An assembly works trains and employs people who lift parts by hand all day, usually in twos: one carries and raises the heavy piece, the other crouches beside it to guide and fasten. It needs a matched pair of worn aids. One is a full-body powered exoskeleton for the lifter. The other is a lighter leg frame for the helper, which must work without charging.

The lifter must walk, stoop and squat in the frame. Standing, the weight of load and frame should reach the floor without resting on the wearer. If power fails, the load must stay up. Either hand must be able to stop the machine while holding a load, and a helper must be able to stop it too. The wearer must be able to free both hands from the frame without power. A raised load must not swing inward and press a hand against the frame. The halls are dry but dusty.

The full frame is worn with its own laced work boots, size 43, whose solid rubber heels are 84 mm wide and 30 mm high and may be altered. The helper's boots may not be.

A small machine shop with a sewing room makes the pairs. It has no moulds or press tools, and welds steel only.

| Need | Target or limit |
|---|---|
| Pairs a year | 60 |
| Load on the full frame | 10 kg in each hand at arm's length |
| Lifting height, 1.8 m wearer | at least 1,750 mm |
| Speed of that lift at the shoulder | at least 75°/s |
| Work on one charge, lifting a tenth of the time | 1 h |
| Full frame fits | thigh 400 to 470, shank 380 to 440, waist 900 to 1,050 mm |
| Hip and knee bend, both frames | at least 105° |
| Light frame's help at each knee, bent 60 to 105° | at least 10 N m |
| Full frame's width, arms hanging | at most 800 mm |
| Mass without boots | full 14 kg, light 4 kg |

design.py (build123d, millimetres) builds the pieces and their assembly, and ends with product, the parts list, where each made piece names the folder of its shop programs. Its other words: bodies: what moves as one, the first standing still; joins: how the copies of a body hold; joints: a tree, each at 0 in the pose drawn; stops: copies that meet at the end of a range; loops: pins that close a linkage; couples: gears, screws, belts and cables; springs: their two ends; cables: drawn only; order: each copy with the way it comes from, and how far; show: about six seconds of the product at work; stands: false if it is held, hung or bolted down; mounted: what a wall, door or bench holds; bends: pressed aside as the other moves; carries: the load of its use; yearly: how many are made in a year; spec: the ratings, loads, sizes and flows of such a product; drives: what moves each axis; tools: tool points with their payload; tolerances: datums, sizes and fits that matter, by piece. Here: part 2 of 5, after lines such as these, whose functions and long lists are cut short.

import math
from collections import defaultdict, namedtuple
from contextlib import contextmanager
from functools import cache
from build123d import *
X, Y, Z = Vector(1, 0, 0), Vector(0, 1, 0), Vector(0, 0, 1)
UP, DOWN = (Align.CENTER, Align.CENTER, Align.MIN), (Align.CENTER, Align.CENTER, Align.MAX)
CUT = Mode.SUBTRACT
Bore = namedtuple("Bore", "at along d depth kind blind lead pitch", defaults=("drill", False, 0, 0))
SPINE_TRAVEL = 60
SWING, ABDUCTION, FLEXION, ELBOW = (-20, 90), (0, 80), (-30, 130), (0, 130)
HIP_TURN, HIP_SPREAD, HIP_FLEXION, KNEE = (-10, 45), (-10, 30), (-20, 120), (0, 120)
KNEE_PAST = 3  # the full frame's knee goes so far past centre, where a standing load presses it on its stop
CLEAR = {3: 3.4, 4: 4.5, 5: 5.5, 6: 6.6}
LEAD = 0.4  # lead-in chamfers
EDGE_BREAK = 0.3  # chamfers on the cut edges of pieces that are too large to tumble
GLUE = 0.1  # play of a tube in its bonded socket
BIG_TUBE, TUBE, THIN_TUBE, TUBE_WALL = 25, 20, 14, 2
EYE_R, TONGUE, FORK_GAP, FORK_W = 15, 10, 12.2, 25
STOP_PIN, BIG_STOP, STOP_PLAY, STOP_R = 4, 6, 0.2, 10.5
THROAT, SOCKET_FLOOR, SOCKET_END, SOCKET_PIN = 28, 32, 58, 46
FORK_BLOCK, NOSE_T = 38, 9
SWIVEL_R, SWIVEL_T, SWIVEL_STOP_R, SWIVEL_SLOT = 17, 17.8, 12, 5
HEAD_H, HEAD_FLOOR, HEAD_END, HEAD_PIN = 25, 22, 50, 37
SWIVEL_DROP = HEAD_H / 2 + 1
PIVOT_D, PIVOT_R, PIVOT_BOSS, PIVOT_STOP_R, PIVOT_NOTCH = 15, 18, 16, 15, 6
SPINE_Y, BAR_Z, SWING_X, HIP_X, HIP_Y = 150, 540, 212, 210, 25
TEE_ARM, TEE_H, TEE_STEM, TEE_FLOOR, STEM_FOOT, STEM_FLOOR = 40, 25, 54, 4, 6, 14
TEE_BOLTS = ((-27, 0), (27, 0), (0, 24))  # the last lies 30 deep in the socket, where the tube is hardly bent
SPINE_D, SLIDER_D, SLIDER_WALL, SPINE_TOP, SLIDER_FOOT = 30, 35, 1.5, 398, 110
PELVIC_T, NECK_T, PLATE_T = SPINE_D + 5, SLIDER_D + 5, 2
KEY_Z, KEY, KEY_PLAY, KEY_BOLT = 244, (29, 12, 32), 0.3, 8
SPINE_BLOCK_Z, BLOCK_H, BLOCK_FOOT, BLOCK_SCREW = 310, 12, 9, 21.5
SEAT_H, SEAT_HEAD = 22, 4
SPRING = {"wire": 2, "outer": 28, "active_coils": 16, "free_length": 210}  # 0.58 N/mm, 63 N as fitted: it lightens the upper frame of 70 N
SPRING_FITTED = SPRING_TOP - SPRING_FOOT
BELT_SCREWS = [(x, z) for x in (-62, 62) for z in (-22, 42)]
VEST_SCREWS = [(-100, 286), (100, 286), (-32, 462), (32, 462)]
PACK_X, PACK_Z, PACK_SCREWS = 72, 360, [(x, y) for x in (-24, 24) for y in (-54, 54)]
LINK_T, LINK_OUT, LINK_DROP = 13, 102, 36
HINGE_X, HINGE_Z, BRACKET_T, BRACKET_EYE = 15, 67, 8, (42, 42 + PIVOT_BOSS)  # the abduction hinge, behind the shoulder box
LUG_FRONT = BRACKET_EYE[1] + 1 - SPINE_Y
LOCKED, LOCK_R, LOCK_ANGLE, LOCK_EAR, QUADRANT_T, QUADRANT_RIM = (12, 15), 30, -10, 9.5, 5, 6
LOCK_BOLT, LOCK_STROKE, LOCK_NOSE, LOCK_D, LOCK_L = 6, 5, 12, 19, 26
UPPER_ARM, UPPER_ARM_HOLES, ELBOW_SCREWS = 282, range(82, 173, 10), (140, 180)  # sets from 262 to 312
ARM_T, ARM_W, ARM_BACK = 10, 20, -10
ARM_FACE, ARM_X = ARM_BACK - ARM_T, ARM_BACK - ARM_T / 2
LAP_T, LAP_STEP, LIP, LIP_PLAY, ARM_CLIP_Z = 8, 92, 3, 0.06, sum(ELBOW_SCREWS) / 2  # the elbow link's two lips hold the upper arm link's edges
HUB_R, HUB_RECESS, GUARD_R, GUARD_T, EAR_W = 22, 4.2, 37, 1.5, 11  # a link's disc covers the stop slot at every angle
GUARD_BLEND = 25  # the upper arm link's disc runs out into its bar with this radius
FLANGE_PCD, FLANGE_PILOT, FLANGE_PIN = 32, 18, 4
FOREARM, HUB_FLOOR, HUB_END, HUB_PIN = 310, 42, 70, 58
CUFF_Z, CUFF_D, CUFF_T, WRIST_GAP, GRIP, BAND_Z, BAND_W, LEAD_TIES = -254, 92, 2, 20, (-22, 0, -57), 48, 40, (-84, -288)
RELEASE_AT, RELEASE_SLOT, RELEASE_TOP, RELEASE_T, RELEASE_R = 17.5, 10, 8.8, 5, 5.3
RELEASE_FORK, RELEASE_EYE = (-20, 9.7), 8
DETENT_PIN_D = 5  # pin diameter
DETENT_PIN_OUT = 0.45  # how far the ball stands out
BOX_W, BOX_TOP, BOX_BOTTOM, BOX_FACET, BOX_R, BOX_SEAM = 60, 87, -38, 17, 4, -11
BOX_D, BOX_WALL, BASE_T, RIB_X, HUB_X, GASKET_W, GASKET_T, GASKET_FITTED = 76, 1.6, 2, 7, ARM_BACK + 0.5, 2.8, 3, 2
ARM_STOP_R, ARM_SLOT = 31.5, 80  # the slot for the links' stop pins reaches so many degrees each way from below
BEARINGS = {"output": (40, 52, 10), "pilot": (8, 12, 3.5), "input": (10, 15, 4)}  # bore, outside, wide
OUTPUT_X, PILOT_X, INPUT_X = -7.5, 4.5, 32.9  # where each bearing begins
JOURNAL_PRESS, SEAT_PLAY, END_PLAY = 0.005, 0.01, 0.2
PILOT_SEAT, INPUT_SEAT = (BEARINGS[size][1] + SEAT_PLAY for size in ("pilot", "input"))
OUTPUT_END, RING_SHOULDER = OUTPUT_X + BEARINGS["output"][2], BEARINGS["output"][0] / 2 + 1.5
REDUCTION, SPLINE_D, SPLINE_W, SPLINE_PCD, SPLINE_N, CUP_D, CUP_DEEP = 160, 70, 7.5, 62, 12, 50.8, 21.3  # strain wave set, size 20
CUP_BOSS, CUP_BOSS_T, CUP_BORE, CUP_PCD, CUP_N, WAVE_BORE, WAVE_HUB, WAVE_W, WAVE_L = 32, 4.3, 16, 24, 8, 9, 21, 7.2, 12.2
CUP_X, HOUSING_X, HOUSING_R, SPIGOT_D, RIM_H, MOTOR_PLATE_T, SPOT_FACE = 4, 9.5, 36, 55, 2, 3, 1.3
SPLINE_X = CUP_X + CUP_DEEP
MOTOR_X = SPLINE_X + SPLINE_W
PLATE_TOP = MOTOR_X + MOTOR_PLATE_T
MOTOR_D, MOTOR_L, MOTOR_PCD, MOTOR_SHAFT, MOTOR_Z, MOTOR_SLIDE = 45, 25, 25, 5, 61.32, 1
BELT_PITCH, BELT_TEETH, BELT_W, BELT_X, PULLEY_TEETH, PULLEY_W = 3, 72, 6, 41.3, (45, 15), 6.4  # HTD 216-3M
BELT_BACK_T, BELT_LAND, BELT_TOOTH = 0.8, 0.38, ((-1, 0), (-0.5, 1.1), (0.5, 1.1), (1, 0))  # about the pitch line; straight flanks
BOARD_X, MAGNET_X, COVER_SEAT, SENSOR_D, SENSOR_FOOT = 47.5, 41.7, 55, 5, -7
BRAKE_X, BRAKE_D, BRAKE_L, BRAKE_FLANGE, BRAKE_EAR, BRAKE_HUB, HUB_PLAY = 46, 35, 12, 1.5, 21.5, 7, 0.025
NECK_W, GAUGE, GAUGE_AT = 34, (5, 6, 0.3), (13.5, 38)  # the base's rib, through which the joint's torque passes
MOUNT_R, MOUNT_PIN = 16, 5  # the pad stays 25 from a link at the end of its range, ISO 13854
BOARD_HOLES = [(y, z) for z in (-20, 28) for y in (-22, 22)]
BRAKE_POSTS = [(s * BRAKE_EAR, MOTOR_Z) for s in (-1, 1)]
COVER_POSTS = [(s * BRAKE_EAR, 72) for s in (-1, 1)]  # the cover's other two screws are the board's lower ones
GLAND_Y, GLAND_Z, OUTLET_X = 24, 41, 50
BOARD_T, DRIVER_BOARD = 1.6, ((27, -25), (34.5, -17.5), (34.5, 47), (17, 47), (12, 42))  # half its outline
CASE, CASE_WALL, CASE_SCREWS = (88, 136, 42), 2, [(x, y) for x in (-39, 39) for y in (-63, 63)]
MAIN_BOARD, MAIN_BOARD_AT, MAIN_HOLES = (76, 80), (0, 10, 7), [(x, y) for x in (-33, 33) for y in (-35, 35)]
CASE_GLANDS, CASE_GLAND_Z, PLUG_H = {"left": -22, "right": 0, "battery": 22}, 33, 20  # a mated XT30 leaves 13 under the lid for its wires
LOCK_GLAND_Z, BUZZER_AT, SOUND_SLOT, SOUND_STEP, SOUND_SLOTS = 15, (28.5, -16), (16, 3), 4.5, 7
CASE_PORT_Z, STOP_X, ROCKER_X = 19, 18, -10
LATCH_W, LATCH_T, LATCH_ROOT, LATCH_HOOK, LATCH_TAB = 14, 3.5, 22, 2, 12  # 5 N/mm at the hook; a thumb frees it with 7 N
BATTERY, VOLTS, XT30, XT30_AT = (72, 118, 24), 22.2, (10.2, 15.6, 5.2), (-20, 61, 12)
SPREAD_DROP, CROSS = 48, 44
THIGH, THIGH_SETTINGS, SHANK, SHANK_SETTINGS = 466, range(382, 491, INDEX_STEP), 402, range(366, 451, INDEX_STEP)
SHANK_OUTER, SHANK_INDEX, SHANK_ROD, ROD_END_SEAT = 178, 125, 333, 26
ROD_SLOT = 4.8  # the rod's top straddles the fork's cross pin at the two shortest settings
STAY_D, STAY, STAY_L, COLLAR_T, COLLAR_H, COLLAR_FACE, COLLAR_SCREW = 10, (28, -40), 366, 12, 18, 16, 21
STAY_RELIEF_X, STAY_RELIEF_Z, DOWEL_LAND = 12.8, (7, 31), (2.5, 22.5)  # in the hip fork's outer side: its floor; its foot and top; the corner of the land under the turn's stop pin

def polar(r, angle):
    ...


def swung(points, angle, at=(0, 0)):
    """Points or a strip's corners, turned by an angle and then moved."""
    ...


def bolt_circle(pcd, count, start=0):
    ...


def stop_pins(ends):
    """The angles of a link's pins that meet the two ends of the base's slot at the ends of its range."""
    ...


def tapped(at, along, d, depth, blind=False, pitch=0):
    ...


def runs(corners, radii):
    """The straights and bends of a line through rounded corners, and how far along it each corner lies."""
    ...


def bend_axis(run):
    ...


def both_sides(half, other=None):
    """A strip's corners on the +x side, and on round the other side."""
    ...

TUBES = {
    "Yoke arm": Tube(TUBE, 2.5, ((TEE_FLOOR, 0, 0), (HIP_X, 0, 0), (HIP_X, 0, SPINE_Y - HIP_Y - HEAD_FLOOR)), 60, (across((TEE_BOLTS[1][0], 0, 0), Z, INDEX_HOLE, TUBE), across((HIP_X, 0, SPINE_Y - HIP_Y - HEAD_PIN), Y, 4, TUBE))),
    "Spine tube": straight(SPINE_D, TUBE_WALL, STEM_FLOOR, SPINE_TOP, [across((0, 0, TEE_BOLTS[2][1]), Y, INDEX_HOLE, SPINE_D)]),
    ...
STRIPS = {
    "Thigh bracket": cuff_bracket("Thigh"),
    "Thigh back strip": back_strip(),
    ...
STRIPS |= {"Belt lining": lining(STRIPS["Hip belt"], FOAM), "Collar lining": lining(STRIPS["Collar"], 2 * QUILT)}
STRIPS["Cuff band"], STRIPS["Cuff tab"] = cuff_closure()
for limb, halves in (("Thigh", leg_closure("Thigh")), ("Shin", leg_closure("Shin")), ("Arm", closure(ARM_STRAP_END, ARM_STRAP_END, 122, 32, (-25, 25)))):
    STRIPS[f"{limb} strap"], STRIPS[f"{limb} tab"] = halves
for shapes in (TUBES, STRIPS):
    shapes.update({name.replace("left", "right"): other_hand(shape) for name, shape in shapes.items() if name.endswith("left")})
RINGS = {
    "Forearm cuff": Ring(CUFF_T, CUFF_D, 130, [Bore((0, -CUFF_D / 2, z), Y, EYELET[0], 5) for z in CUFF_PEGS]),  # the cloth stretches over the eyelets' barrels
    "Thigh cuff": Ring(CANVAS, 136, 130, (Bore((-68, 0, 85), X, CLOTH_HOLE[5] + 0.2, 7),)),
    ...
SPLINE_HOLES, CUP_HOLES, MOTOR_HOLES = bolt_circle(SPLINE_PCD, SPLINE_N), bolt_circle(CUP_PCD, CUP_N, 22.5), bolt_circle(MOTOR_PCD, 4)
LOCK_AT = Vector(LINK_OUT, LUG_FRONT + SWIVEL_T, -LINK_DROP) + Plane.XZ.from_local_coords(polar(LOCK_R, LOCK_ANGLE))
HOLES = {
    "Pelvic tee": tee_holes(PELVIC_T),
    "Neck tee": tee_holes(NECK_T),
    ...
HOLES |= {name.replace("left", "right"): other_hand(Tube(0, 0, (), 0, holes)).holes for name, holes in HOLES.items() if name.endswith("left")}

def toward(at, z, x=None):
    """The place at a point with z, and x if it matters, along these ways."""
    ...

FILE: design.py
def outline(points, plane=Plane.XY):
    """A face within straight lines."""
    face = Face(Wire.make_polygon(points))
    return plane * (face if face.normal_at().Z > 0 else -face)


def lathe(points):
    """Half the section (radius, z) of a round piece."""
    return outline(points, Plane.XZ)


def turned(section):
    """A piece as the lathe leaves it."""
    with BuildPart() as part:
        revolve(lathe(section), Axis.Z)
    return part.part


def lobe(r, half, reach, angle):
    """An eye of radius r whose flanks run to a straight foot, reach away at that angle and twice half wide."""
    touch = polar(r, math.degrees(math.atan2(half, reach) + math.acos(r / math.hypot(half, reach))))
    with BuildSketch() as sketch:
        with BuildLine():
            Polyline(touch, (reach, half), (reach, -half), (touch[0], -touch[1]))
            ThreePointArc((touch[0], -touch[1]), (-r, 0), touch)
        make_face()
    return sketch.sketch.rotate(Axis.Z, angle)


def stop_slot(r, start, end, pin=STOP_PIN):
    """The curved slot in which a stop pin runs from one angle to the other."""
    play = math.degrees(STOP_PLAY / 2 / r)
    with BuildSketch() as sketch:
        SlotArc(Edge.make_circle(r, start_angle=start + play, end_angle=end - play), pin + STOP_PLAY)
    return sketch.sketch


def stop_notch(start, end):
    """The notch in a shoulder pivot's rim in which its stop pin runs from one angle to the other."""
    end_face = lambda a, s: [Vector(polar(r, a)) + Vector(polar(BIG_STOP / 2, a + 90 * s)) for r in (6, 30)][::-s]
    with BuildSketch() as sketch:
        add(outline([*end_face(start, -1), polar(36, (start + end) / 2), *end_face(end, 1)]))
        Circle(PIVOT_STOP_R - BIG_STOP / 2 - STOP_PLAY, mode=CUT)
        fillet(sketch.vertices().sort_by_distance((0, 0, 0))[:2], 2.2)
    return sketch.sketch


def drill_size(hole):
    """The drill that goes before a tap or reamer, and how deep its full diameter goes."""
    if hole.kind == "tap":
        return round(hole.d - hole.pitch + 0.01, 1), hole.depth + (3 * hole.pitch if hole.blind else 0)
    if hole.kind == "ream":
        return round(hole.d - (0.2 if hole.d < 13 else 0.5), 1), hole.depth + (1 if hole.blind else 0)
    return hole.d, hole.depth


def bores(holes):
    """What the drills, reamers and taps take away."""
    tools = []
    for hole in holes:
        r, (core, deep) = hole.d / 2, drill_size(hole)
        mouth = [(hole.lead / 2, 0), (r, hole.lead / 2 - r)] if hole.lead else [(r, 0)]
        floor = [(core / 2, hole.depth), (core / 2, deep), (0, deep + 0.3 * core)] if hole.blind else [(0, hole.depth)]
        section = lathe([(0, -0.2), (mouth[0][0], -0.2), *mouth[not hole.lead:], (r, hole.depth), *floor])
        tools.append(toward(hole.at, hole.along) * Solid.revolve(section, 360, Axis.Z))
    return tools


def seat(at, along, d, depth):
    """A flat-bottomed socket with its lead-in."""
    section = lathe([(0, 0), (d / 2 + LEAD, 0), (d / 2, LEAD), (d / 2, depth), (0, depth)])
    return toward(at, along) * Solid.revolve(section, 360, Axis.Z)


def strip_runs(strip):
    """A strip's runs, and (s, lower edge, upper edge) where each begins and the last ends."""
    found, marks = runs([c[:2] for c in strip.path], [c[2] for c in strip.path[1:]])
    edges = []
    for s in [run.s for run in found] + marks[-1:]:
        k = max(i for i, mark in enumerate(marks[:-1]) if mark <= s)
        part = (s - marks[k]) / (marks[k + 1] - marks[k])
        edges.append((s, *(a + (b - a) * part for a, b in zip(strip.path[k][3:], strip.path[k + 1][3:]))))
    return found, edges


def blank(strip):
    """A strip laid flat."""
    found, edges = strip_runs(strip)
    with BuildSketch() as flat:
        add(outline([(s, low) for s, low, _ in edges] + [(s, high) for s, _, high in reversed(edges)]).clean())
        if strip.corner:
            ends = flat.vertices().group_by(Axis.X)
            fillet(ends[0] + ends[-1], strip.corner)
        for hole in strip.holes:
            middle = Vector(hole.at) + hole.along * (strip.t / 2)
            run = next(r for r in found if not r.angle and abs((middle - r.at).dot(r.way.cross(Z))) < 0.1 and 0 < (middle - r.at).dot(r.way) < r.length)
            with Locations((run.s + (middle - run.at).dot(run.way), middle.Z)):
                Circle(hole.d / 2, mode=CUT)
    return flat.sketch


def folded(strip, flat):
    """The flat, bent along the strip's line."""
    found, edges = strip_runs(strip)
    with BuildPart() as part:
        for run, start, end in zip(found, edges, edges[1:]):
            side = run.way.cross(Z)
            if not run.angle:
                leg = (flat & outline([(start[0], -999), (end[0], -999), (end[0], 999), (start[0], 999)])).faces()[0]
                extrude(Plane(run.at - run.way * run.s - side * (strip.t / 2), run.way, side) * leg, strip.t, dir=side)
                continue
            steps, sections = max(3, math.ceil(run.angle / 12)), []
            for k in range(steps + 1):
                low, high = (a + (b - a) * k / steps for a, b in zip(start[1:], end[1:]))
                section = Face(Wire.make_polygon([run.at + side * (u * strip.t / 2) + Z * z for u, z in ((-1, low), (1, low), (1, high), (-1, high))]))
                sections.append(section.rotate(bend_axis(run), run.angle * k / steps))
            if math.dist(start[1:], end[1:]) < 1e-6:
                revolve(sections[0], bend_axis(run), run.angle)
            else:
                loft(sections)
    return part.part


def egg(z, front, back, wide, narrow, x=0):
    """A level section of a boot or glove: from y = front to back, with these half widths toward each end."""
    long = back - front
    half = [(0.72 * wide, front + min(0.13 * long, 0.5 * wide)), (wide, front + 0.33 * long), (narrow, back - 0.33 * long), (0.75 * narrow, back - min(0.12 * long, 0.4 * narrow))]
    points = [(0, back), *((-u, v) for u, v in reversed(half)), (0, front), *half]
    return Face(Wire([Edge.make_spline([Vector(x + u, v, z) for u, v in points], periodic=True, parameters=list(range(11)))]))


# ---------------------------------------------------------------- tubes, strips and rings


@cache
def make_tube(name):
    tube = TUBES[name]
    with BuildPart() as part:
        for run in runs(tube.path, [tube.radius] * len(tube.path))[0]:
            with BuildSketch(Plane(toward(run.at, run.way, (1, 0.8, 0)))):
                Circle(tube.d / 2)
                if tube.wall:
                    Circle(tube.d / 2 - tube.wall, mode=CUT)
            if run.angle:
                revolve(axis=bend_axis(run), revolution_arc=run.angle)
            else:
                extrude(amount=run.length)
        if tube.holes:
            add(bores(tube.holes), mode=CUT)
    return part.part


@cache
def make_strip(name):
    return folded(STRIPS[name], blank(STRIPS[name]))


SEAM = 1  # between the two edges of a ring


def ring_angle(ring):
    return ring.arc or 360 - math.degrees(SEAM / (ring.d / 2 - ring.t))


@cache
def make_ring(name):
    ring = RINGS[name]
    with BuildPart() as part:
        with BuildSketch(Plane.XZ.rotated((0, 0, 180 - ring_angle(ring) / 2))):
            with Locations(((ring.d - ring.t) / 2, ring.length / 2)):
                Rectangle(ring.t, ring.length)
        revolve(axis=Axis.Z, revolution_arc=ring_angle(ring))
        if ring.holes:
            add(bores(ring.holes), mode=CUT)
    return part.part


# ---------------------------------------------------------------- back frame


def tee(name, thick, stem):
    with BuildPart() as part:
        Box(2 * TEE_ARM, TEE_H, TEE_H)
        with BuildSketch(Plane.XY.offset(STEM_FOOT)):
            RectangleRounded(thick, thick, thick / 2 - 5)
        extrude(amount=TEE_STEM - STEM_FOOT)
        with Locations((0, 0, STEM_FOOT)):
            Box(thick, thick, TEE_H / 2 - STEM_FOOT, align=UP)
        add([seat(X * (s * TEE_ARM), X * -s, TUBE + GLUE, TEE_ARM - TEE_FLOOR) for s in (1, -1)], mode=CUT)
        add(seat(Z * TEE_STEM, -Z, stem + GLUE, TEE_STEM - STEM_FLOOR), mode=CUT)
        add(bores(HOLES[name]), mode=CUT)
    return part.part


def make_pelvic_tee():
    return tee("Pelvic tee", PELVIC_T, SPINE_D)


def make_neck_tee():
    return tee("Neck tee", NECK_T, SLIDER_D)


def make_spine_tube():
    with BuildPart() as part:
        add(make_tube("Spine tube"))
        with BuildSketch(Plane.YZ), Locations((0, KEY_Z + SPINE_TRAVEL / 2)):  # the key's slot ends the travel both ways
            SlotOverall(SPINE_TRAVEL + KEY[2], KEY[1] + KEY_PLAY, rotation=90)
        extrude(amount=SPINE_D, both=True, mode=CUT)
    return part.part


def make_spine_slider():
    with BuildPart() as part:
        add(make_tube("Spine slider"))
        chamfer(part.faces().filter_by(Plane.XY).edges(), EDGE_BREAK)
    return part.part


def make_spine_key():
    with BuildPart() as part:  # through both walls of the tube: 35 N m of twist presses its flanks with 31 MPa
        with BuildSketch(Plane.YZ):
            SlotOverall(KEY[2], KEY[1], rotation=90)
        extrude(amount=KEY[0] / 2, both=True)
        add(bores(HOLES["Spine key"]), mode=CUT)
    return part.part


SEAT_R, SEAT_RIM = SPINE_D / 2 - TUBE_WALL - 0.2, SLIDER_D / 2 - SLIDER_WALL - 0.3
SPRING_SEAT_SECTION = [(0, 0), (SEAT_R - LEAD, 0), (SEAT_R, LEAD), (SEAT_R, SEAT_H - SEAT_HEAD), (SEAT_RIM, SEAT_H - SEAT_HEAD), (SEAT_RIM, SEAT_H - LEAD), (SEAT_RIM - LEAD, SEAT_H), (0, SEAT_H)]


@cache
def make_spring_seat():
    with BuildPart() as part:
        revolve(lathe(SPRING_SEAT_SECTION), Axis.Z)
        add(bores(HOLES["Spring seat"]), mode=CUT)
    return part.part


def make_spine_spring():
    return make_sleeve(SPRING["outer"] - 2 * SPRING["wire"], SPRING["outer"], SPRING_FITTED)


def make_spine_block():
    with BuildPart() as part:  # bonded round the slider, which stays undrilled here
        with BuildSketch() as plan:
            Circle(NECK_T / 2 - 0.5)
            with Locations((0, (BLOCK_FOOT - NECK_T) / 2)):
                Rectangle(2 * BLOCK_SCREW + 9, BLOCK_FOOT)
            fillet([v for v in plan.vertices() if abs(v.Y + NECK_T / 2 - BLOCK_FOOT) < 0.01 and abs(v.X) < BLOCK_SCREW], 2.2)
        extrude(amount=BLOCK_H / 2, both=True)
        add(seat(Z * (BLOCK_H / 2), -Z, SLIDER_D + GLUE, BLOCK_H), mode=CUT)
        add(bores(HOLES["Spine block"]), mode=CUT)
    return part.part


NECK_BOLTS, BLOCK_BOLTS = [(x, BAR_Z - z) for x, z in TEE_BOLTS], [(s * BLOCK_SCREW, SPINE_BLOCK_Z) for s in (1, -1)]
PACK_BOLTS = [(s * PACK_X + x, PACK_Z + z) for s in (1, -1) for x, z in PACK_SCREWS]


def make_lumbar_plate():
    with BuildPart() as part:
        with BuildSketch():
            with Locations((0, 10)):
                RectangleRounded(150, 90, 14)
            with Locations((-32, 32), (32, 32)):
                RectangleRounded(36, 26, 10, mode=CUT)
            with Locations((0, -20)):
                RectangleRounded(80, 14, 6, mode=CUT)
            for spots, d in ((TEE_BOLTS, CLEAR[5]), (BELT_SCREWS, CLEAR[4])):
                with Locations(*spots):
                    Circle(d / 2, mode=CUT)
        extrude(amount=PLATE_T)
    return part.part


def back_plate_blank():
    with BuildPart() as part:
        with BuildSketch() as sketch:
            add(outline(both_sides(((116, 260), (116, 436), (42, 490), (42, BAR_Z + 12)))))
            fillet(sketch.vertices(), 10)
            with Locations((-PACK_X, PACK_Z), (PACK_X, PACK_Z)):
                RectangleRounded(68, 92, 10, mode=CUT)
            with Locations((0, PACK_Z + 26)):
                RectangleRounded(56, 124, 10, mode=CUT)
            with Locations((0, 280)):
                RectangleRounded(160, 24, 10, mode=CUT)
            with Locations((0, 482)):
                RectangleRounded(46, 48, 10, mode=CUT)
            for spots, d in ((NECK_BOLTS, CLEAR[5]), (VEST_SCREWS + PACK_BOLTS + BLOCK_BOLTS, CLEAR[4])):
                with Locations(*spots):
                    Circle(d / 2, mode=CUT)
        extrude(amount=PLATE_T)
    return part.part


def long_rims(face):
    """A plate's outline and windows, without its screw holes."""
    return [wire for wire in face.wires() if len(wire.edges()) > 1]


def make_back_plate():
    with BuildPart() as part:
        add(back_plate_blank())
        chamfer([edge for face in part.faces().filter_by(Plane.XY) for rim in long_rims(face) for edge in rim.edges()], EDGE_BREAK)
    return part.part


def swivel_head(name, r, stops, deep):
    with BuildPart() as part:
        with BuildSketch(Plane.XY.offset(-HEAD_H / 2)):
            add(lobe(r, HEAD_H / 2, HEAD_FLOOR, 180))
        extrude(amount=HEAD_H)
        with Locations((10, 0, SWIVEL_T - HEAD_H / 2)):
            Box(50, 50, 10, align=UP, mode=CUT)
        with Locations(toward(X * -HEAD_FLOOR, -X)):
            Cylinder(TUBE / 2 + 2, HEAD_END - HEAD_FLOOR, align=UP, rotation=(0, 0, 45))
        add(seat(X * -HEAD_END, X, TUBE + GLUE, HEAD_END - HEAD_FLOOR), mode=CUT)
        with BuildSketch(Plane.XY.offset(-HEAD_H / 2)):
            add(stops)
        extrude(amount=deep, mode=CUT)
        add(bores(HOLES[name]), mode=CUT)
    return part.part


@cache
def make_swing_head():
    half = (SWING[1] - SWING[0]) / 2
    return swivel_head("Swing head", PIVOT_R, stop_notch(-half, half), PIVOT_NOTCH)


@cache
def make_hip_head():  # one slot for the left leg, one for the right
    return swivel_head("Hip head", SWIVEL_R, [stop_slot(SWIVEL_STOP_R, 90 + HIP_TURN[0], 90 + HIP_TURN[1]), stop_slot(SWIVEL_STOP_R, 270 - HIP_TURN[1], 270 - HIP_TURN[0])], SWIVEL_SLOT)


# ---------------------------------------------------------------- arms


@cache
def make_shoulder_link_left():
    back, inner = LUG_FRONT + SWIVEL_T, LINK_OUT - PIVOT_R - LINK_DROP + LINK_T
    with BuildPart() as part:
        with BuildSketch() as arm:  # from the swing pin round the shoulder
            with BuildLine():
                ThreePointArc(polar(PIVOT_R, 40), polar(PIVOT_R, 135), polar(PIVOT_R, 235))
                ThreePointArc(polar(PIVOT_R, 235), (28, -44), (inner, back))
                Polyline((inner, back), (LINK_OUT - 8, back), polar(PIVOT_R, 40))
            make_face()
        extrude(amount=LINK_T, dir=-Z)
        with BuildSketch():  # the pin's boss
            add(arm.sketch)
            Circle(PIVOT_STOP_R + 8, mode=Mode.INTERSECT)
        extrude(amount=PIVOT_BOSS, dir=-Z)
        with BuildSketch(Plane.XZ.offset(-back)) as lug:  # the lug, its gusset, and the lock's ear
            pivot, ear = Vector(LINK_OUT, -LINK_DROP), Vector(LOCK_AT.X, LOCK_AT.Z)
            flank, under = pivot + Vector(polar(PIVOT_R, 30)), LOCK_ANGLE - math.degrees(math.acos((PIVOT_R - LOCK_EAR) / LOCK_R))
            with BuildLine():
                tip = ThreePointArc(*(ear + Vector(polar(LOCK_EAR, a)) for a in (70, 0, under)))
                foot = ThreePointArc(*(pivot + Vector(polar(PIVOT_R, a)) for a in (under, 225, 180)))
                Polyline((inner, -LINK_T), (inner, 0), (LINK_OUT, 0), flank, tip @ 0)
                Line(tip @ 1, foot @ 0)
                RadiusArc(foot @ 1, (inner, -LINK_T), LINK_T - LINK_DROP)
            make_face()
            fillet(lug.vertices().sort_by_distance(flank)[0], 8.5)
        extrude(amount=SWIVEL_T, dir=-Y)
        with BuildSketch(Plane.XZ.offset(-LUG_FRONT)), Locations((LINK_OUT, -LINK_DROP)):
            add(stop_notch(*(180 + a for a in ABDUCTION)))
        extrude(amount=PIVOT_NOTCH, dir=Y, mode=CUT)
        add(bores(HOLES["Shoulder link left"]), mode=CUT)
    return part.part


def make_shoulder_link_right():
    with BuildPart() as part:
        mirror(make_shoulder_link_left(), Plane.XZ)
    return part.part


PIVOT_TOP, PIVOT_HOLLOW = PIVOT_BOSS + SWIVEL_T + 2.2, 30
PIVOT_SECTION = [(0, PIVOT_HOLLOW - 3), (4, PIVOT_HOLLOW - 5.4), (4, -3), (8.5, -3), (9, -2.5), (9, 0), (7.52, 0), (7.52, PIVOT_BOSS - 1), (7.49, PIVOT_BOSS - 0.5),
                 *((r, PIVOT_TOP + z) for r, z in ((7.49, -LEAD), (7.1, 0), (3.1, 0), (3.1, 2), (4, 2), (4, 9.7), (3.2, 10.5), (0, 10.5)))]


@cache
def make_pivot_pin():
    with BuildPart() as part:  # quenched and tempered to 34 HRC; ground 0.04 tight in its boss, 0.02 under size in the bushes; M8 on top
        revolve(lathe(PIVOT_SECTION), Axis.Z)
    return part.part


@cache
def make_shoulder_bracket_left():
    with BuildPart() as part:  # drawn with z to the wearer's back and y downward
        with BuildSketch(Plane.XY.offset(BRACKET_EYE[0])), Locations((HINGE_X, 0)):
            add(lobe(SWIVEL_R, SWIVEL_R, HINGE_X + BRACKET_T, 180))
        extrude(amount=PIVOT_BOSS)
        with BuildSketch(Plane((HINGE_X, 0, BRACKET_EYE[1]))) as quadrant:  # the lock's bolt rides on it over the whole range
            rim, (first, last) = LOCK_R + QUADRANT_RIM, (a - LOCK_ANGLE + past for a, past in zip(ABDUCTION, (-8, 8)))
            corner = (-HINGE_X + 5, SWIVEL_R)
            with BuildLine():
                ThreePointArc(*(polar(rim, a) for a in (first, 45, last)))
                Polyline(polar(rim, last), corner, (-HINGE_X - BRACKET_T, SWIVEL_R), polar(SWIVEL_R, first - math.degrees(math.acos(SWIVEL_R / rim))), polar(rim, first))
            make_face()
            fillet(quadrant.vertices().sort_by_distance(corner)[0], 9.5)
            fillet(quadrant.vertices().sort_by_distance((0, 0, 0))[-2:], 3)
            add(stop_slot(LOCK_R, *(a - LOCK_ANGLE for a in LOCKED), LOCK_BOLT), mode=CUT)
        extrude(amount=QUADRANT_T, dir=-Z)
        with BuildSketch(Plane.YZ):
            add(lobe(MOUNT_R, SWIVEL_R, BRACKET_EYE[0], 90))
        extrude(amount=-BRACKET_T)
        add(bores(HOLES["Shoulder bracket left"]), mode=CUT)
    return part.part


def make_shoulder_bracket_right():
    with BuildPart() as part:
        mirror(make_shoulder_bracket_left(), Plane.XZ)
    return part.part


def link_body(ends, reach, corner=0, blend=3.3):
    """A link from its flange downward, with the ears for the stop pins and the disc that guards them."""
    first, last = stop_pins(ends)[0], stop_pins(ends)[-1]
    flank = lambda angle, s: [Vector(polar(EAR_W / 2, angle + 90 * s)) + Vector(polar(r, angle)) for r in (0, 2 * GUARD_R)][::-s]
    with BuildPart() as part:
        with BuildSketch(Plane.YZ.offset(ARM_FACE)) as side:
            add([outline([(s * p.X, p.Y) for p in (*flank(first, -1), *flank(last, 1))]) for s in (1, -1)])
            Circle(GUARD_R, mode=Mode.INTERSECT)
            Rectangle(ARM_W, reach, align=(Align.CENTER, Align.MAX))
            fillet([v for v in side.vertices() if abs(abs(v.X) - ARM_W / 2) < 0.01 and -HUB_R < v.Y < -EAR_W], 3.3)
            Circle(HUB_R)
            fillet([v for v in side.vertices() if abs(math.hypot(v.X, v.Y) - HUB_R) < 0.01 and abs(v.Y) > 1], 3.3)
            if corner:
                fillet(side.vertices().group_by(Axis.Y)[0], corner)
        extrude(amount=ARM_T)
        with BuildSketch(Plane.YZ.offset(ARM_BACK)) as guard:
            Circle(GUARD_R)
            Rectangle(ARM_W, reach - corner, align=(Align.CENTER, Align.MAX))
            fillet([v for v in guard.vertices() if -GUARD_R < v.Y < -HUB_R], blend)
        extrude(amount=-GUARD_T)
        for r, start, end, mode in ((RING_SHOULDER, ARM_BACK, OUTPUT_X, Mode.ADD), (HUB_R - 1.8, ARM_FACE, ARM_FACE + HUB_RECESS, CUT)):
            with BuildSketch(Plane.YZ.offset(start)):
                Circle(r)
            extrude(amount=end - start, mode=mode)
        add(seat(X * OUTPUT_X, -X, FLANGE_PILOT, ARM_T), mode=CUT)
    return part.part


@cache
def make_upper_arm_link():
    with BuildPart() as part:
        add(link_body(FLEXION, UPPER_ARM_HOLES[-1] + 8, 7, GUARD_BLEND))
        add(bores(HOLES["Upper arm link"]), mode=CUT)
    return part.part


@cache
def make_elbow_link():
    half, foot, top = ARM_W / 2 + LIP, ELBOW_SCREWS[0] - 10, ELBOW_SCREWS[1] + 9
    with BuildPart() as part:
        with BuildSketch(Plane.YZ.offset(ARM_BACK)):
            with Locations((0, HINGE_Z)):
                add(lobe(MOUNT_R, half, LAP_STEP + 8 - HINGE_Z, 90))
                Rectangle(2 * half, top - HINGE_Z, align=(Align.CENTER, Align.MIN))
        extrude(amount=-ARM_BACK)
        with BuildSketch(Plane.YZ.offset(ARM_BACK + LAP_T)), Locations((0, LAP_STEP)):
            Rectangle(2 * MOUNT_R, top, align=(Align.CENTER, Align.MIN))
        extrude(amount=LAP_T, mode=CUT)
        with BuildSketch(Plane.YZ.offset(ARM_BACK)), Locations((0, (foot + top) / 2)):
            Rectangle(2 * half, top - foot)
            Rectangle(ARM_W + LIP_PLAY, top - foot, mode=CUT)
        extrude(amount=-LIP)
        add(bores(HOLES["Elbow link"]), mode=CUT)
    return part.part


@cache
def make_forearm_hub():
    with BuildPart() as part:
        add(link_body(ELBOW, HUB_FLOOR))
        with Locations((ARM_X, 0, -HUB_FLOOR)):
            Box(THIN_TUBE + 4.6, ARM_W, HUB_FLOOR - GUARD_R - 0.5, align=UP)
            Cylinder(THIN_TUBE / 2 + 2, HUB_END - HUB_FLOOR, align=DOWN)
        add(seat((ARM_X, 0, -HUB_END), Z, THIN_TUBE + GLUE, HUB_END - HUB_FLOOR), mode=CUT)
        add(bores(HOLES["Forearm hub"]), mode=CUT)
    return part.part


def latch_half(bore, *knuckles):
    """A frame for the band's webbing, with knuckles round the release pin, each from one height to another."""
    back, reach = RELEASE_R + 0.3, RELEASE_SLOT + 7
    with BuildPart() as part:
        with BuildSketch(Plane.XZ):
            with Locations(((back + reach) / 2, 0)):
                RectangleRounded(reach - back, BAND_W + 9, 2)
            with Locations((RELEASE_SLOT + 0.5, 0)):
                Rectangle(3, BAND_W + 1, mode=CUT)
        extrude(amount=RELEASE_T / 2, both=True)
        for low, high in knuckles:
            with BuildSketch(Plane.XY.offset(low)):
                add(lobe(RELEASE_R, RELEASE_T / 2, back + 1, 0))
                Circle(bore / 2, mode=CUT)
            extrude(amount=high - low)
    return part.part


@cache
def make_latch_fork():
    return latch_half(DETENT_PIN_D + 0.2, (RELEASE_FORK[0], -RELEASE_EYE / 2 - 0.3), (RELEASE_EYE / 2 + 0.3, RELEASE_FORK[1]))


@cache
def make_latch_eye():
    return latch_half(DETENT_PIN_D + 2 * DETENT_PIN_OUT + 0.1, (-RELEASE_EYE / 2, RELEASE_EYE / 2))  # the pin's ball passes freely


# ---------------------------------------------------------------- drive


def box_outline(inset=0):
    half, low, facet = BOX_D / 2 - inset, BOX_BOTTOM + inset, BOX_FACET - inset * (2 - math.sqrt(2))
    with BuildSketch() as sketch:
        add(outline(both_sides(((half - facet, low), (half, low + facet), (half, BOX_TOP - inset)))))
        fillet(sketch.vertices(), BOX_R - inset)
    return sketch.sketch


@cache
def make_drive_base():
    with BuildPart() as part:
        extrude(Plane.YZ * box_outline(), BASE_T)
        with BuildSketch(Plane.YZ) as rib:  # from the gear's seat to the mounting pad: 66 N m sideways is 200 MPa
            with Locations((0, HINGE_Z)):
                add(lobe(NECK_W / 2, NECK_W / 2, HINGE_Z, -90))
            with Locations((0, GLAND_Z + 6)):  # gland and vent go through it
                RectangleRounded(2 * GLAND_Y + 12, GLAND_Z, 6, align=(Align.CENTER, Align.MAX))
            fillet([v for v in rib.vertices() if abs(abs(v.X) - NECK_W / 2) < 0.01 and GLAND_Z < v.Y < HINGE_Z - 1], 2.2)
        extrude(amount=RIB_X)
        with BuildSketch(Plane.YZ):
            Circle(SPLINE_D / 2)
        extrude(amount=HOUSING_X)
        with BuildSketch(Plane.YZ) as hub:  # toward the link
            Circle(HOUSING_R)
            add(outline(both_sides(((40, -40), (40, 4)))), mode=Mode.INTERSECT)
            Circle(BEARINGS["output"][1] / 2 + 3)
            fillet([v for v in hub.vertices() if v.Y > 1 and abs(v.X) < ARM_STOP_R], 3.3)
        extrude(amount=HUB_X)
        with BuildSketch(Plane.YZ.offset(HUB_X)):
            add(stop_slot(ARM_STOP_R, 270 - ARM_SLOT, 270 + ARM_SLOT, BIG_STOP))
        extrude(amount=-HUB_X, mode=CUT)
        add([seat(X * HOUSING_X, -X, SPIGOT_D, HOUSING_X - OUTPUT_END + 0.25), seat(X * (OUTPUT_END - 0.25), -X, BEARINGS["output"][1], OUTPUT_END - OUTPUT_X - 0.25)], mode=CUT)  # both H7
        with BuildSketch(Plane.YZ):
            Circle(BEARINGS["output"][1] / 2 - 1.5)
        extrude(amount=HUB_X, mode=CUT)
        add(bores(HOLES["Drive base"]), mode=CUT)
    return part.part


HOUSING_FLOOR = 1.5  # clamps the output bearing's outer ring

@cache
def make_gear_housing():
    with BuildPart() as part:
        with BuildSketch(Plane.YZ.offset(HOUSING_X)):
            Circle(HOUSING_R)
            with Locations(*bolt_circle(2 * HOUSING_R - 6, SPLINE_N, 180 / SPLINE_N)):
                Circle(5, mode=CUT)
        extrude(amount=SPLINE_X + RIM_H - HOUSING_X)
        with BuildSketch(Plane.YZ.offset(OUTPUT_END)):
            Circle(SPIGOT_D / 2 - 0.015)
        extrude(amount=HOUSING_X - OUTPUT_END)
        add(seat(X * (SPLINE_X + RIM_H), -X, SPLINE_D, RIM_H), mode=CUT)  # H7
        for r, floor in ((CUP_D / 2 + 0.4, HOUSING_FLOOR), (BEARINGS["output"][1] / 2 - 1.5, 0)):
            with BuildSketch(Plane.YZ.offset(OUTPUT_END + floor)):
                Circle(r)
            extrude(amount=SPLINE_X, mode=CUT)
        add(bores(HOLES["Gear housing"]), mode=CUT)
    return part.part


@cache
def make_motor_plate():
    _, race, wide = BEARINGS["input"]
    relief, (post_y, post_z) = MOTOR_X + 0.7, COVER_POSTS[1]
    with BuildPart() as part:  # closes the gear, and carries motor, brake, board and cover
        with BuildSketch(Plane.YZ.offset(MOTOR_X)) as plate:
            Circle(HOUSING_R)
            add(outline(both_sides(((post_y + 4, 0), (post_y + 4, post_z + 4), (7, MOTOR_Z + 19)))))
            fillet([v for v in plate.vertices() if v.Y > 1], 3.5)
            with Locations((0, MOTOR_Z)):
                Circle(5, mode=CUT)
                with Locations(*MOTOR_HOLES):  # the motor slides to tighten the belt; its screws lie clear of both strands
                    SlotCenterToCenter(2 * MOTOR_SLIDE, CLEAR[3], rotation=90, mode=CUT)
        extrude(amount=MOTOR_PLATE_T)
        with BuildSketch(Plane.YZ.offset(MOTOR_X)), Locations(*[(y, (z + post_z) / 2) for y, z in BRAKE_POSTS]):
            SlotCenterToCenter(post_z - MOTOR_Z, 6, rotation=90)
        extrude(amount=BRAKE_X - MOTOR_X)
        for r, spots, top in ((HOUSING_R, [(0, 0)], MOTOR_X - RIM_H), (race / 2 + 2, [(0, 0)], INPUT_X + wide + 0.8), (3, BOARD_HOLES + COVER_POSTS, BOARD_X)):
            with BuildSketch(Plane.YZ.offset(MOTOR_X)), Locations(*spots):
                Circle(r)
            extrude(amount=top - MOTOR_X)
        add([seat(X * (MOTOR_X - RIM_H), X, SPLINE_D, RIM_H), seat(X * relief, X, INPUT_SEAT, INPUT_X + wide - relief)], mode=CUT)  # both H7
        for r, spots, start, end in ((CUP_D / 2 + 0.6, [(0, 0)], MOTOR_X, relief), (race / 2 - 0.8, [(0, 0)], MOTOR_X, BOARD_X), (3.1, SPLINE_HOLES, PLATE_TOP - SPOT_FACE, PLATE_TOP)):
            with BuildSketch(Plane.YZ.offset(start)), Locations(*spots):
                Circle(r)
            extrude(amount=end - start, mode=CUT)
        add(bores(HOLES["Motor plate"]), mode=CUT)
    return part.part


PILOT_END, JOURNAL_R, NOSE_R = PILOT_X + BEARINGS["pilot"][2], BEARINGS["output"][0] / 2, FLANGE_PILOT / 2 - 0.025
SHAFT_SECTION = [(0, OUTPUT_X - 4), (NOSE_R - LEAD, OUTPUT_X - 4), (NOSE_R, OUTPUT_X - 4 + LEAD), (NOSE_R, OUTPUT_X), (JOURNAL_R - LEAD, OUTPUT_X), (JOURNAL_R, OUTPUT_X + LEAD), (JOURNAL_R, OUTPUT_END),
                 (RING_SHOULDER, OUTPUT_END), (RING_SHOULDER, CUP_X - 0.3), (CUP_BOSS / 2, CUP_X - 0.3), (CUP_BOSS / 2, CUP_X), (CUP_BORE / 2 - 0.01, CUP_X), (CUP_BORE / 2 - 0.01, PILOT_END - LEAD),
                 (CUP_BORE / 2 - LEAD, PILOT_END), (0, PILOT_END)]


@cache
def make_output_shaft():
    with BuildPart() as part:
        revolve(lathe(SHAFT_SECTION), Axis.Z)
        add(seat(Z * PILOT_END, -Z, PILOT_SEAT, BEARINGS["pilot"][2] + END_PLAY), mode=CUT)  # H7
        with Locations((0, 0, PILOT_X)):  # clear of the inner ring
            Cylinder(5.3, 1, mode=CUT)
        add(bores(HOLES["Output shaft"]), mode=CUT)
    return part.part


@cache
def make_cup_washer():
    with BuildPart() as part:
        with BuildSketch(Plane.XY.offset(CUP_X + CUP_BOSS_T)):
            Circle(CUP_BOSS / 2)
            Circle(BEARINGS["pilot"][1] / 2 + 0.5, mode=CUT)  # the pilot bearing passes through
            with Locations(*CUP_HOLES):
                Circle(2.65, mode=CUT)
        extrude(amount=1)
    return part.part


INPUT_END, INPUT_BORE, INPUT_FLAT, INPUT_FLAT_W = BELT_X + PULLEY_W / 2, 5.8, 4.4, 4
PILOT_R, INPUT_R = ((BEARINGS[size][0] + JOURNAL_PRESS) / 2 for size in ("pilot", "input"))
PULLEY_SEAT_R, JOURNAL_END = BEARINGS["input"][0] / 2 - 0.01, INPUT_X + BEARINGS["input"][2]  # the bearing slides over the pulley's seat
INPUT_SECTION = [(INPUT_BORE / 2, PILOT_X), (3.7, PILOT_X), (PILOT_R, PILOT_X + 0.3), (PILOT_R, PILOT_END), (WAVE_BORE / 2 - 0.015, PILOT_END), (WAVE_BORE / 2 - 0.015, SPLINE_X + WAVE_W), (5.6, SPLINE_X + WAVE_W), (5.6, INPUT_X),
                 (INPUT_R, INPUT_X), (INPUT_R, JOURNAL_END), (PULLEY_SEAT_R, JOURNAL_END + LEAD), (PULLEY_SEAT_R, INPUT_END - 0.3), (4.7, INPUT_END), (INPUT_BORE / 2, INPUT_END)]


@cache
def make_input_shaft():
    with BuildPart() as part:
        revolve(lathe(INPUT_SECTION), Axis.Z)
        with Locations(*[toward(way * INPUT_FLAT + Z * BELT_X, way, Z) for way in (X, Y)]):  # a flat for each of the pulley's set screws; their ends keep it in place
            Box(INPUT_FLAT_W, 8, 2, align=UP, mode=CUT)
    return part.part


@cache
def make_circular_spline():
    with BuildPart() as part:
        with BuildSketch(Plane.XY.offset(SPLINE_X)):
            Circle(SPLINE_D / 2)
            Circle(CUP_D / 2 + 0.05, mode=CUT)
            with Locations(*SPLINE_HOLES):
                Circle(1.75, mode=CUT)
        extrude(amount=SPLINE_W)
    return part.part


@cache
def make_flexspline():
    r, boss, bore, top = CUP_D / 2 - 0.2, CUP_BOSS / 2, CUP_BORE / 2, CUP_DEEP + SPLINE_W
    section = [(bore, 0), (boss, 0), (boss, 0.3), (r - 2.4, 0.3), (r - 0.3, 2.4), (r - 0.3, CUP_DEEP - 0.6), (r, CUP_DEEP), (r, top), (r - 0.9, top), (r - 0.9, 2.7), (r - 2.7, 0.9), (boss, 0.9), (boss, CUP_BOSS_T), (bore, CUP_BOSS_T)]
    with BuildPart() as part:
        revolve(lathe([(u, CUP_X + z) for u, z in section]), Axis.Z)
        with Locations(*CUP_HOLES):
            Hole(CLEAR[5] / 2)
    return part.part


WAVE_SCREWS = [tapped(way * (WAVE_HUB / 2) + Z * (SPLINE_X - 2.6), -way, 3, (WAVE_HUB - WAVE_BORE) / 2 + 0.5) for way in (X, Y)]


@cache
def make_wave_generator():
    r, bore, hub, face = CUP_D / 2 - 1.25, WAVE_BORE / 2, WAVE_HUB / 2, SPLINE_X + WAVE_W
    with BuildPart() as part:  # its hub points into the cup
        revolve(lathe([(bore, face - WAVE_L), (hub, face - WAVE_L), (hub, SPLINE_X), (r, SPLINE_X), (r, face), (r - 2, face), (r - 2, face - 1.5), (r - 5, face - 1.5), (r - 5, face), (bore, face)]), Axis.Z)
        add(bores(WAVE_SCREWS), mode=CUT)
    return part.part


PITCH_R = [teeth * BELT_PITCH / (2 * math.pi) for teeth in PULLEY_TEETH]
BELT_SLOPE = math.degrees(math.asin((PITCH_R[0] - PITCH_R[1]) / MOTOR_Z))


def belt_point(s, out):
    """The point s along the belt from its lowest point, either way, and so far outside the pitch line."""
    (large, small), run = PITCH_R, polar(MOTOR_Z, BELT_SLOPE)[0]
    past = abs(s) - large * math.radians(90 + BELT_SLOPE)
    if past < run:
        point = Vector(polar(large + out, BELT_SLOPE + math.degrees(min(past, 0) / large))) + Vector(polar(max(past, 0), 90 + BELT_SLOPE))
    else:
        point = Vector(polar(small + out, BELT_SLOPE + math.degrees((past - run) / small))) + Y * MOTOR_Z
    return math.copysign(point.X, s), point.Y


@cache
def make_timing_belt():
    large, small = (r + BELT_BACK_T for r in PITCH_R)
    (x0, y0), (x1, y1) = polar(large, BELT_SLOPE), polar(small, BELT_SLOPE)
    with BuildPart() as part:
        with BuildSketch(Plane.XY.offset(BELT_X)):
            with BuildLine():
                ThreePointArc((-x0, y0), (0, -large), (x0, y0))
                Line((x0, y0), (x1, MOTOR_Z + y1))
                ThreePointArc((x1, MOTOR_Z + y1), (0, MOTOR_Z + small), (-x1, MOTOR_Z + y1))
                Line((-x1, MOTOR_Z + y1), (-x0, y0))
            make_face()
            add(outline([belt_point((k + 0.5 - BELT_TEETH / 2) * BELT_PITCH + u, 0.03 - BELT_LAND - deep) for k in range(BELT_TEETH) for u, deep in BELT_TOOTH]), mode=CUT)
        extrude(amount=BELT_W / 2, both=True)
    return part.part


PULLEY_SCREWS = [[tapped(way * (r - BELT_LAND) + Z * BELT_X, -way, 3, r - BELT_LAND - bore / 2 + 0.6) for way in ways] for r, bore, ways in zip(PITCH_R, (BEARINGS["input"][0], MOTOR_SHAFT), ((X, Y), (Y,)))]


def pulley_teeth(k, land):
    """The toothed outline of a pulley, with a land at that angle."""
    r, teeth = PITCH_R[k], PULLEY_TEETH[k]
    return outline([polar(r - BELT_LAND - 1.15 * deep, land + math.degrees(((n + 0.5) * BELT_PITCH + u * (1.1 + 0.3 * deep)) / r)) for n in range(teeth) for u, deep in BELT_TOOTH])


@cache
def make_gear_pulley():
    with BuildPart() as part:
        with BuildSketch(Plane.XY.offset(BELT_X - PULLEY_W / 2)):
            add(pulley_teeth(0, -90))
            Circle(BEARINGS["input"][0] / 2 + 0.01, mode=CUT)
        extrude(amount=PULLEY_W)
        add(bores(PULLEY_SCREWS[0]), mode=CUT)
    return part.part


@cache
def make_motor_pulley():
    half = PULLEY_W / 2 + 0.2
    with BuildPart() as part:
        extrude(Plane.XY.offset(BELT_X - half) * pulley_teeth(1, 90), 2 * half)
        with Locations(*[(0, 0, BELT_X + s * (half + 0.25)) for s in (1, -1)]):
            Cylinder(8.5, 0.5)
        Hole(MOTOR_SHAFT / 2 + 0.01, 2 * BELT_X)
        add(bores(PULLEY_SCREWS[1]), mode=CUT)
    return part.part


STATOR_HOLES = [tapped((x, y, MOTOR_X), -Z, 3, 6) for x, y in MOTOR_HOLES]


@cache
def make_motor_stator():
    with BuildPart() as part:  # base and windings
        revolve(lathe([(r, MOTOR_X - z) for r, z in ((2.55, 1.5), (4, 1.5), (4, 0), (20, 0), (20, 6), (7, 6), (7, 7.5), (20, 7.5), (20, 21.5), (5, 21.5), (5, MOTOR_L - 2.1), (2.55, MOTOR_L - 2.1))]), Axis.Z)
        add(bores(STATOR_HOLES), mode=CUT)
    return part.part


@cache
def make_motor_rotor():
    r, shaft, tip = MOTOR_D / 2, MOTOR_SHAFT / 2, MOTOR_X - BRAKE_X - BRAKE_HUB
    section = ((0, MOTOR_L), (r - 1, MOTOR_L), (r, MOTOR_L - 1), (r, 7), (20.4, 7), (20.4, MOTOR_L - 2), (shaft, MOTOR_L - 2), (shaft, 1.4), (3.6, 1.4), (3.6, 0.6), (shaft, 0.6), (shaft, tip), (0, tip))
    with BuildPart() as part:  # bell and shaft
        revolve(lathe([(u, MOTOR_X - z) for u, z in section]), Axis.Z)
        with Locations((0, shaft + 0.5, BELT_X - 4)):  # the flat for pulley and brake
            Box(6, 2, MOTOR_L, align=UP, mode=CUT)
    return part.part


@cache
def make_brake_stator():
    with BuildPart() as part:  # flange, springs, armature and coil; its slots follow the motor's
        with BuildSketch():
            SlotCenterToCenter(2 * BRAKE_EAR, 8)
            with Locations((-BRAKE_EAR, 0), (BRAKE_EAR, 0)):
                SlotCenterToCenter(2 * MOTOR_SLIDE, CLEAR[3], rotation=90, mode=CUT)
        extrude(amount=BRAKE_FLANGE)
        Cylinder(BRAKE_D / 2, BRAKE_L, align=UP)
        revolve(lathe([(0, 0), (5.3, 0), (5.3, 1.9), (13.3, 1.9), (13.3, 4.1), (5.3, 4.1), (5.3, BRAKE_L), (0, BRAKE_L)]), Axis.Z, mode=CUT)
    return part.part


@cache
def make_brake_rotor():
    with BuildPart() as part:  # hub and friction disc
        revolve(lathe([(0, 0.5), (5, 0.5), (5, 2), (13, 2), (13, 4), (5, 4), (5, BRAKE_HUB), (0, BRAKE_HUB)]), Axis.Z)
        with BuildSketch():
            Circle(MOTOR_SHAFT / 2 + HUB_PLAY)
            with Locations((0, MOTOR_SHAFT / 2 + HUB_PLAY + 0.5)):
                Rectangle(6, 2, mode=CUT)
        extrude(amount=BRAKE_HUB, mode=CUT)
    return part.part


@cache
def make_torque_gauge():
    with BuildPart() as part:
        Box(*GAUGE, align=UP)
    return part.part


@cache
def make_driver_board():
    with BuildPart() as part:
        with BuildSketch() as sketch:
            add(outline(both_sides(DRIVER_BOARD)))
            fillet(sketch.vertices(), 2)
            with Locations((0, DRIVER_BOARD[0][1])):  # the outgoing cable's notch
                Circle(5, mode=CUT)
            with Locations(*BOARD_HOLES):
                Circle(1.6, mode=CUT)
        extrude(amount=BOARD_T)
    return part.part


@cache
def make_box_gasket():
    with BuildPart() as part:  # closed-cell foam, squeezed by a third
        with BuildSketch(Plane.YZ.offset(BASE_T)):
            add(box_outline())
            add(box_outline(GASKET_W), mode=CUT)
        extrude(amount=GASKET_T)
    return part.part


@cache
def make_drive_cover():
    rim = BASE_T + GASKET_FITTED
    with BuildPart() as part:
        extrude(Plane.YZ.offset(rim) * box_outline(), BOX_W - rim)
        fillet(part.faces().sort_by(Axis.X)[-1].edges(), 2.5)
        with BuildSketch(Plane.XY.offset(BOX_SEAM)):  # the seam above the facets
            Rectangle(2 * BOX_W + 2, BOX_D + 2)
            RectangleRounded(2 * (BOX_W - 0.4), BOX_D - 0.8, 1.6, mode=CUT)
        extrude(amount=0.6, both=True, mode=CUT)
        extrude(Plane.YZ * box_outline(BOX_WALL), BOX_W - BOX_WALL, mode=CUT)
        for spots, foot in ((COVER_POSTS, BOARD_X), (BOARD_HOLES[:2], BOARD_X + BOARD_T)):  # its bosses seat hard, and so set the gasket's squeeze
            for r, start, mode in ((3.7, foot, Mode.ADD), (4.7, COVER_SEAT - 1.5, Mode.ADD), (CLEAR[3] / 2, foot, CUT), (3.1, COVER_SEAT, CUT)):
                with BuildSketch(Plane.YZ.offset(start)), Locations(*spots):
                    Circle(r)
                extrude(amount=BOX_W - start, mode=mode)
        with Locations((OUTLET_X, 0, BOX_BOTTOM)):
            Cylinder(4, 6, mode=CUT)
    return part.part


# ---------------------------------------------------------------- controller and battery


def make_controller_case():
    wide, high, deep = CASE
    with BuildPart() as part:
        with BuildSketch():
            RectangleRounded(wide, high, 5)
        extrude(amount=deep)
        with BuildSketch(Plane.XY.offset(CASE_WALL)):
            RectangleRounded(wide - 2 * CASE_WALL, high - 2 * CASE_WALL, 3)
            with Locations(*CASE_SCREWS):
                RectangleRounded(9, 9, 2, mode=CUT)
        extrude(amount=deep, mode=CUT)
        with Locations(*[(x, y, deep) for x, y in CASE_SCREWS]):
            Cylinder(2, 7, align=DOWN, mode=CUT)
        with Locations(MAIN_BOARD_AT), Locations(*MAIN_HOLES):
            Cylinder(4, 6, align=DOWN)
            Cylinder(2, 5.5, align=DOWN, mode=CUT)
        with Locations(*PACK_SCREWS):
            Cylinder(CLEAR[4] / 2, 6, mode=CUT)
        ports = [Bore((x, high / 2, CASE_GLAND_Z), -Y, 8.3, 3) for x in CASE_GLANDS.values()] + [Bore((CASE_GLANDS[side], high / 2, LOCK_GLAND_Z), -Y, 8.3, 3) for side in ("left", "right")]
        add(bores([*ports, Bore((STOP_X, -high / 2, CASE_PORT_Z), Y, 16.2, 3)]), mode=CUT)
        with Locations((ROCKER_X, -high / 2, CASE_PORT_Z)):
            Box(19.2, 13, 6, rotation=(90, 0, 0), mode=CUT)
    return part.part


def make_controller_lid():
    with BuildPart() as part:
        with BuildSketch():
            RectangleRounded(*CASE[:2], 5)
        extrude(amount=2.5)
        fillet(part.edges().group_by(Axis.Z)[-1], 1.5)
        with BuildSketch():  # a rim that locates it
            RectangleRounded(CASE[0] - 4.6, CASE[1] - 4.6, 26)
            RectangleRounded(CASE[0] - 8, CASE[1] - 8, 24.3, mode=CUT)
        extrude(amount=-1.5)
        with Locations(*CASE_SCREWS):
            Cylinder(CLEAR[3] / 2, 6, mode=CUT)
        with Locations(MAIN_BOARD_AT[:2]), Locations(BUZZER_AT), GridLocations(0, SOUND_STEP, 1, SOUND_SLOTS):  # the buzzer's grille
            Box(*SOUND_SLOT, 6, mode=CUT)
    return part.part


def make_main_board():
    with BuildPart() as part:
        with BuildSketch():
            RectangleRounded(*MAIN_BOARD, 2)
            with Locations(*MAIN_HOLES):
                Circle(1.6, mode=CUT)
        extrude(amount=BOARD_T)
    return part.part


CRADLE_FLOOR = 7


def make_battery_cradle():
    wide, high, deep = BATTERY
    top = CRADLE_FLOOR + deep + 0.3
    with BuildPart() as part:  # the pack slides in from above and clicks under a latch, whose tab a thumb presses
        with BuildSketch(), Locations((0, 1)):
            RectangleRounded(wide + 5, high + 10, 2)
        extrude(amount=top + 2)
        with Locations((0, 10, CRADLE_FLOOR)):
            Box(wide + 0.6, high + 20, deep + 0.3, align=UP, mode=CUT)
        with Locations((-20, 9, CASE_WALL), (20, 9, CASE_WALL)):  # the screw heads lie between the rails
            Box(40 - LATCH_W, high + 22, CRADLE_FLOOR, align=UP, mode=CUT)
        with Locations((-20, -12, top - 1), (20, -12, top - 1)):  # the driver's way to the lower screws
            Box(22, high / 2 - 12, 4, align=(Align.CENTER, Align.MAX, Align.MIN), mode=CUT)
        upward = (Align.CENTER, Align.MIN, Align.MIN)
        with Locations((0, 12, CRADLE_FLOOR)):  # above the pocket, fingers grip the pack
            Box(wide + 8, high, top, align=upward, mode=CUT)
        with Locations((0, LATCH_ROOT, 0)):
            Box(LATCH_W + 2, high, top, align=upward, mode=CUT)
        hook = high / 2 + 0.3
        latch = ((LATCH_ROOT, -LATCH_T), (hook, -LATCH_T), (hook + LATCH_TAB, -2), (hook + LATCH_TAB, 0), (hook + 6, 0), (hook + 1, LATCH_HOOK), (hook, LATCH_HOOK), (hook, 0), (LATCH_ROOT, 0))
        extrude(outline([(y, CRADLE_FLOOR + z) for y, z in latch], Plane.YZ), LATCH_W / 2, both=True)
        with Locations(*PACK_SCREWS):
            Cylinder(CLEAR[4] / 2, 6, mode=CUT)
    return part.part


def make_battery():
    with BuildPart() as part:
        Box(*BATTERY, align=UP)
        fillet(part.edges().filter_by(Axis.Y), 4)
        with Locations(XT30_AT):
            add(make_battery_plug(), mode=CUT)
    return part.part


def make_battery_plug():
    with BuildPart() as part:
        Box(*XT30)
        chamfer(part.edges().filter_by(Axis.Y).group_by(Axis.X)[-1], 1.2)
        with Locations(*[(x, -XT30[1] / 2, 0) for x in (-2.5, 2.5)]):  # both poles
            Cylinder(1, 8, rotation=(90, 0, 0))
    return part.part


# ---------------------------------------------------------------- legs


@cache
def make_hip_fork():
    with BuildPart() as part:
        with BuildSketch(Plane.XZ):
            add(lobe(EYE_R, SWIVEL_R, 18, 90))
            with Locations((0, 18)):
                Rectangle(2 * SWIVEL_R, SPREAD_DROP - SWIVEL_DROP - 18, align=(Align.CENTER, Align.MIN))
        extrude(amount=FORK_W / 2, both=True)
        with Locations((0, 0, 18)):
            Box(40, FORK_GAP, 40, align=DOWN, mode=CUT)
        with BuildSketch(Plane.YZ.offset(STAY_RELIEF_X)):  # the stay and its arm pass here when the thigh is raised and spread
            add(outline(both_sides([*((FORK_W / 2, z) for z in STAY_RELIEF_Z), DOWEL_LAND])))
        extrude(amount=SWIVEL_R, mode=CUT)
        add(bores(HOLES["Hip fork"]), mode=CUT)
    return part.part


@cache
def make_hip_cross():
    with BuildPart() as part:  # two crossed tongues: flexion below, spread above
        with BuildSketch(Plane.YZ):
            add(lobe(EYE_R, EYE_R - 3, CROSS - EYE_R - 1, 90))
            add(stop_slot(STOP_R, 270 - HIP_FLEXION[1], 270 - HIP_FLEXION[0]), mode=CUT)
        extrude(amount=TONGUE / 2, both=True)
        with BuildSketch(Plane.XZ), Locations((0, CROSS)):
            add(lobe(EYE_R, EYE_R - 3, CROSS - 21, -90))
            add(stop_slot(STOP_R, *(90 + a - sum(HIP_SPREAD) / 2 for a in HIP_SPREAD)), mode=CUT)
        extrude(amount=TONGUE / 2, both=True)
        add(bores(HOLES["Hip cross"]), mode=CUT)
    return part.part


@cache
def make_leg_fork():
    with BuildPart() as part:  # the same fork heads thigh and shank
        with BuildSketch(Plane.YZ):
            add(lobe(EYE_R, FORK_W / 2, THROAT - 4, -90))
            with Locations((0, -FORK_BLOCK)):
                Rectangle(FORK_W, FORK_BLOCK - THROAT + 4, align=(Align.CENTER, Align.MIN))
        extrude(amount=FORK_W / 2, both=True)
        with Locations((0, 0, -THROAT)):
            Box(FORK_GAP, 40, 50, align=UP, mode=CUT)
        with Locations((0, 0, -SOCKET_FLOOR)):
            Cylinder(TUBE / 2 + 2, SOCKET_END - SOCKET_FLOOR, align=DOWN)
        add(seat(Z * -SOCKET_END, Z, TUBE + GLUE, SOCKET_END - SOCKET_FLOOR), mode=CUT)
        add(bores(HOLES["Leg fork"]), mode=CUT)
    return part.part


@cache
def make_knee_tongue():
    half, socket, clear = FORK_W / 2, BIG_TUBE / 2 + 2, THROAT - 3.5
    nose = swung(((clear, -half - NOSE_T), (FORK_BLOCK, -half - NOSE_T / 2), (FORK_BLOCK, -half), (clear, -half), (EYE_R - 3, 0)), -90 - KNEE_PAST)
    spur = swung(((EYE_R - 3, 0), (clear, half), (FORK_BLOCK, half), (FORK_BLOCK, half + NOSE_T / 2)), KNEE[1] - 90)
    with BuildPart() as part:
        with BuildSketch(Plane.YZ) as side:
            add(outline([*nose, *spur, (socket + 1.5, SOCKET_END), (0, THROAT), (-socket, THROAT), (-EYE_R - 1, 0)]))
            Circle(EYE_R)
            fillet([v for v in side.vertices() if math.hypot(v.X, v.Y) < THROAT - 0.1 and abs(v.Y) > 1], 3.3)
        extrude(amount=TONGUE / 2, both=True)
        with BuildSketch(Plane.XY.offset(THROAT)) as plan:  # the socket, blended into the spur's rib
            Circle(socket)
            Rectangle(TONGUE, socket + 1.5, align=(Align.CENTER, Align.MIN))
            fillet(plan.vertices().filter_by_position(Axis.Y, 1, socket), 3.3)
        extrude(amount=SOCKET_END - THROAT)
        add(seat(Z * SOCKET_END, -Z, BIG_TUBE + GLUE, SOCKET_END - SOCKET_FLOOR), mode=CUT)
        add(bores(HOLES["Knee tongue"]), mode=CUT)
    return part.part


@cache
def make_shank_rod():
    with BuildPart() as part:
        add(make_tube("Shank rod"))
        with BuildSketch(Plane.XZ), Locations((0, SHANK_ROD)):
            SlotCenterToCenter(2 * (SHANK_ROD + SOCKET_PIN - SHANK_SETTINGS[0]), ROD_SLOT, rotation=90)
        extrude(amount=THIN_TUBE, both=True, mode=CUT)
    return part.part


@cache
def make_stay_arm():
    x, y = STAY
    with BuildPart() as part:  # drawn with z to the wearer's back; turned over, it serves the other leg
        with BuildSketch(Plane.XZ) as plan:
            add(outline([(FORK_W / 2, 14), (FORK_W / 2, -14), (x - 8, -19), (x - 8, y - 8), (x + 8, y - 8), (x + 8, y + 8), (x, y + 20), (x, 14)]))
            fillet([v for v in plan.vertices() if v.Y < -15], 4)
        extrude(amount=COLLAR_T / 2, both=True)
        add(seat((x, COLLAR_T / 2, y), -Y, STAY_D + GLUE, COLLAR_T), mode=CUT)
        add(bores(HOLES["Stay arm"]), mode=CUT)
    return part.part


@cache
def make_stay_collar():
    x, y = STAY
    with BuildPart() as part:  # carries the knee spring's upper eye; the stay slides through it as the thigh is set
        with BuildSketch(Plane.XZ) as plan:
            Circle(BIG_TUBE / 2 + 3.5)
            add(outline([(2.5, 0), (2.5, y + 4), (14, y - 11), (x + 8, y - 11), (x + 8, y + 8), (FORK_W / 2, y + 8), (FORK_W / 2, 0)]))
            fillet([v for v in plan.vertices() if v.Y < -1], 3.5)
        extrude(amount=COLLAR_T / 2, both=True)
        add([seat(Y * (COLLAR_T / 2), -Y, BIG_TUBE + GLUE, COLLAR_T), seat((x, COLLAR_T / 2, y), -Y, STAY_D + GLUE, COLLAR_T)], mode=CUT)
        add(bores(HOLES["Stay collar"]), mode=CUT)
    return part.part
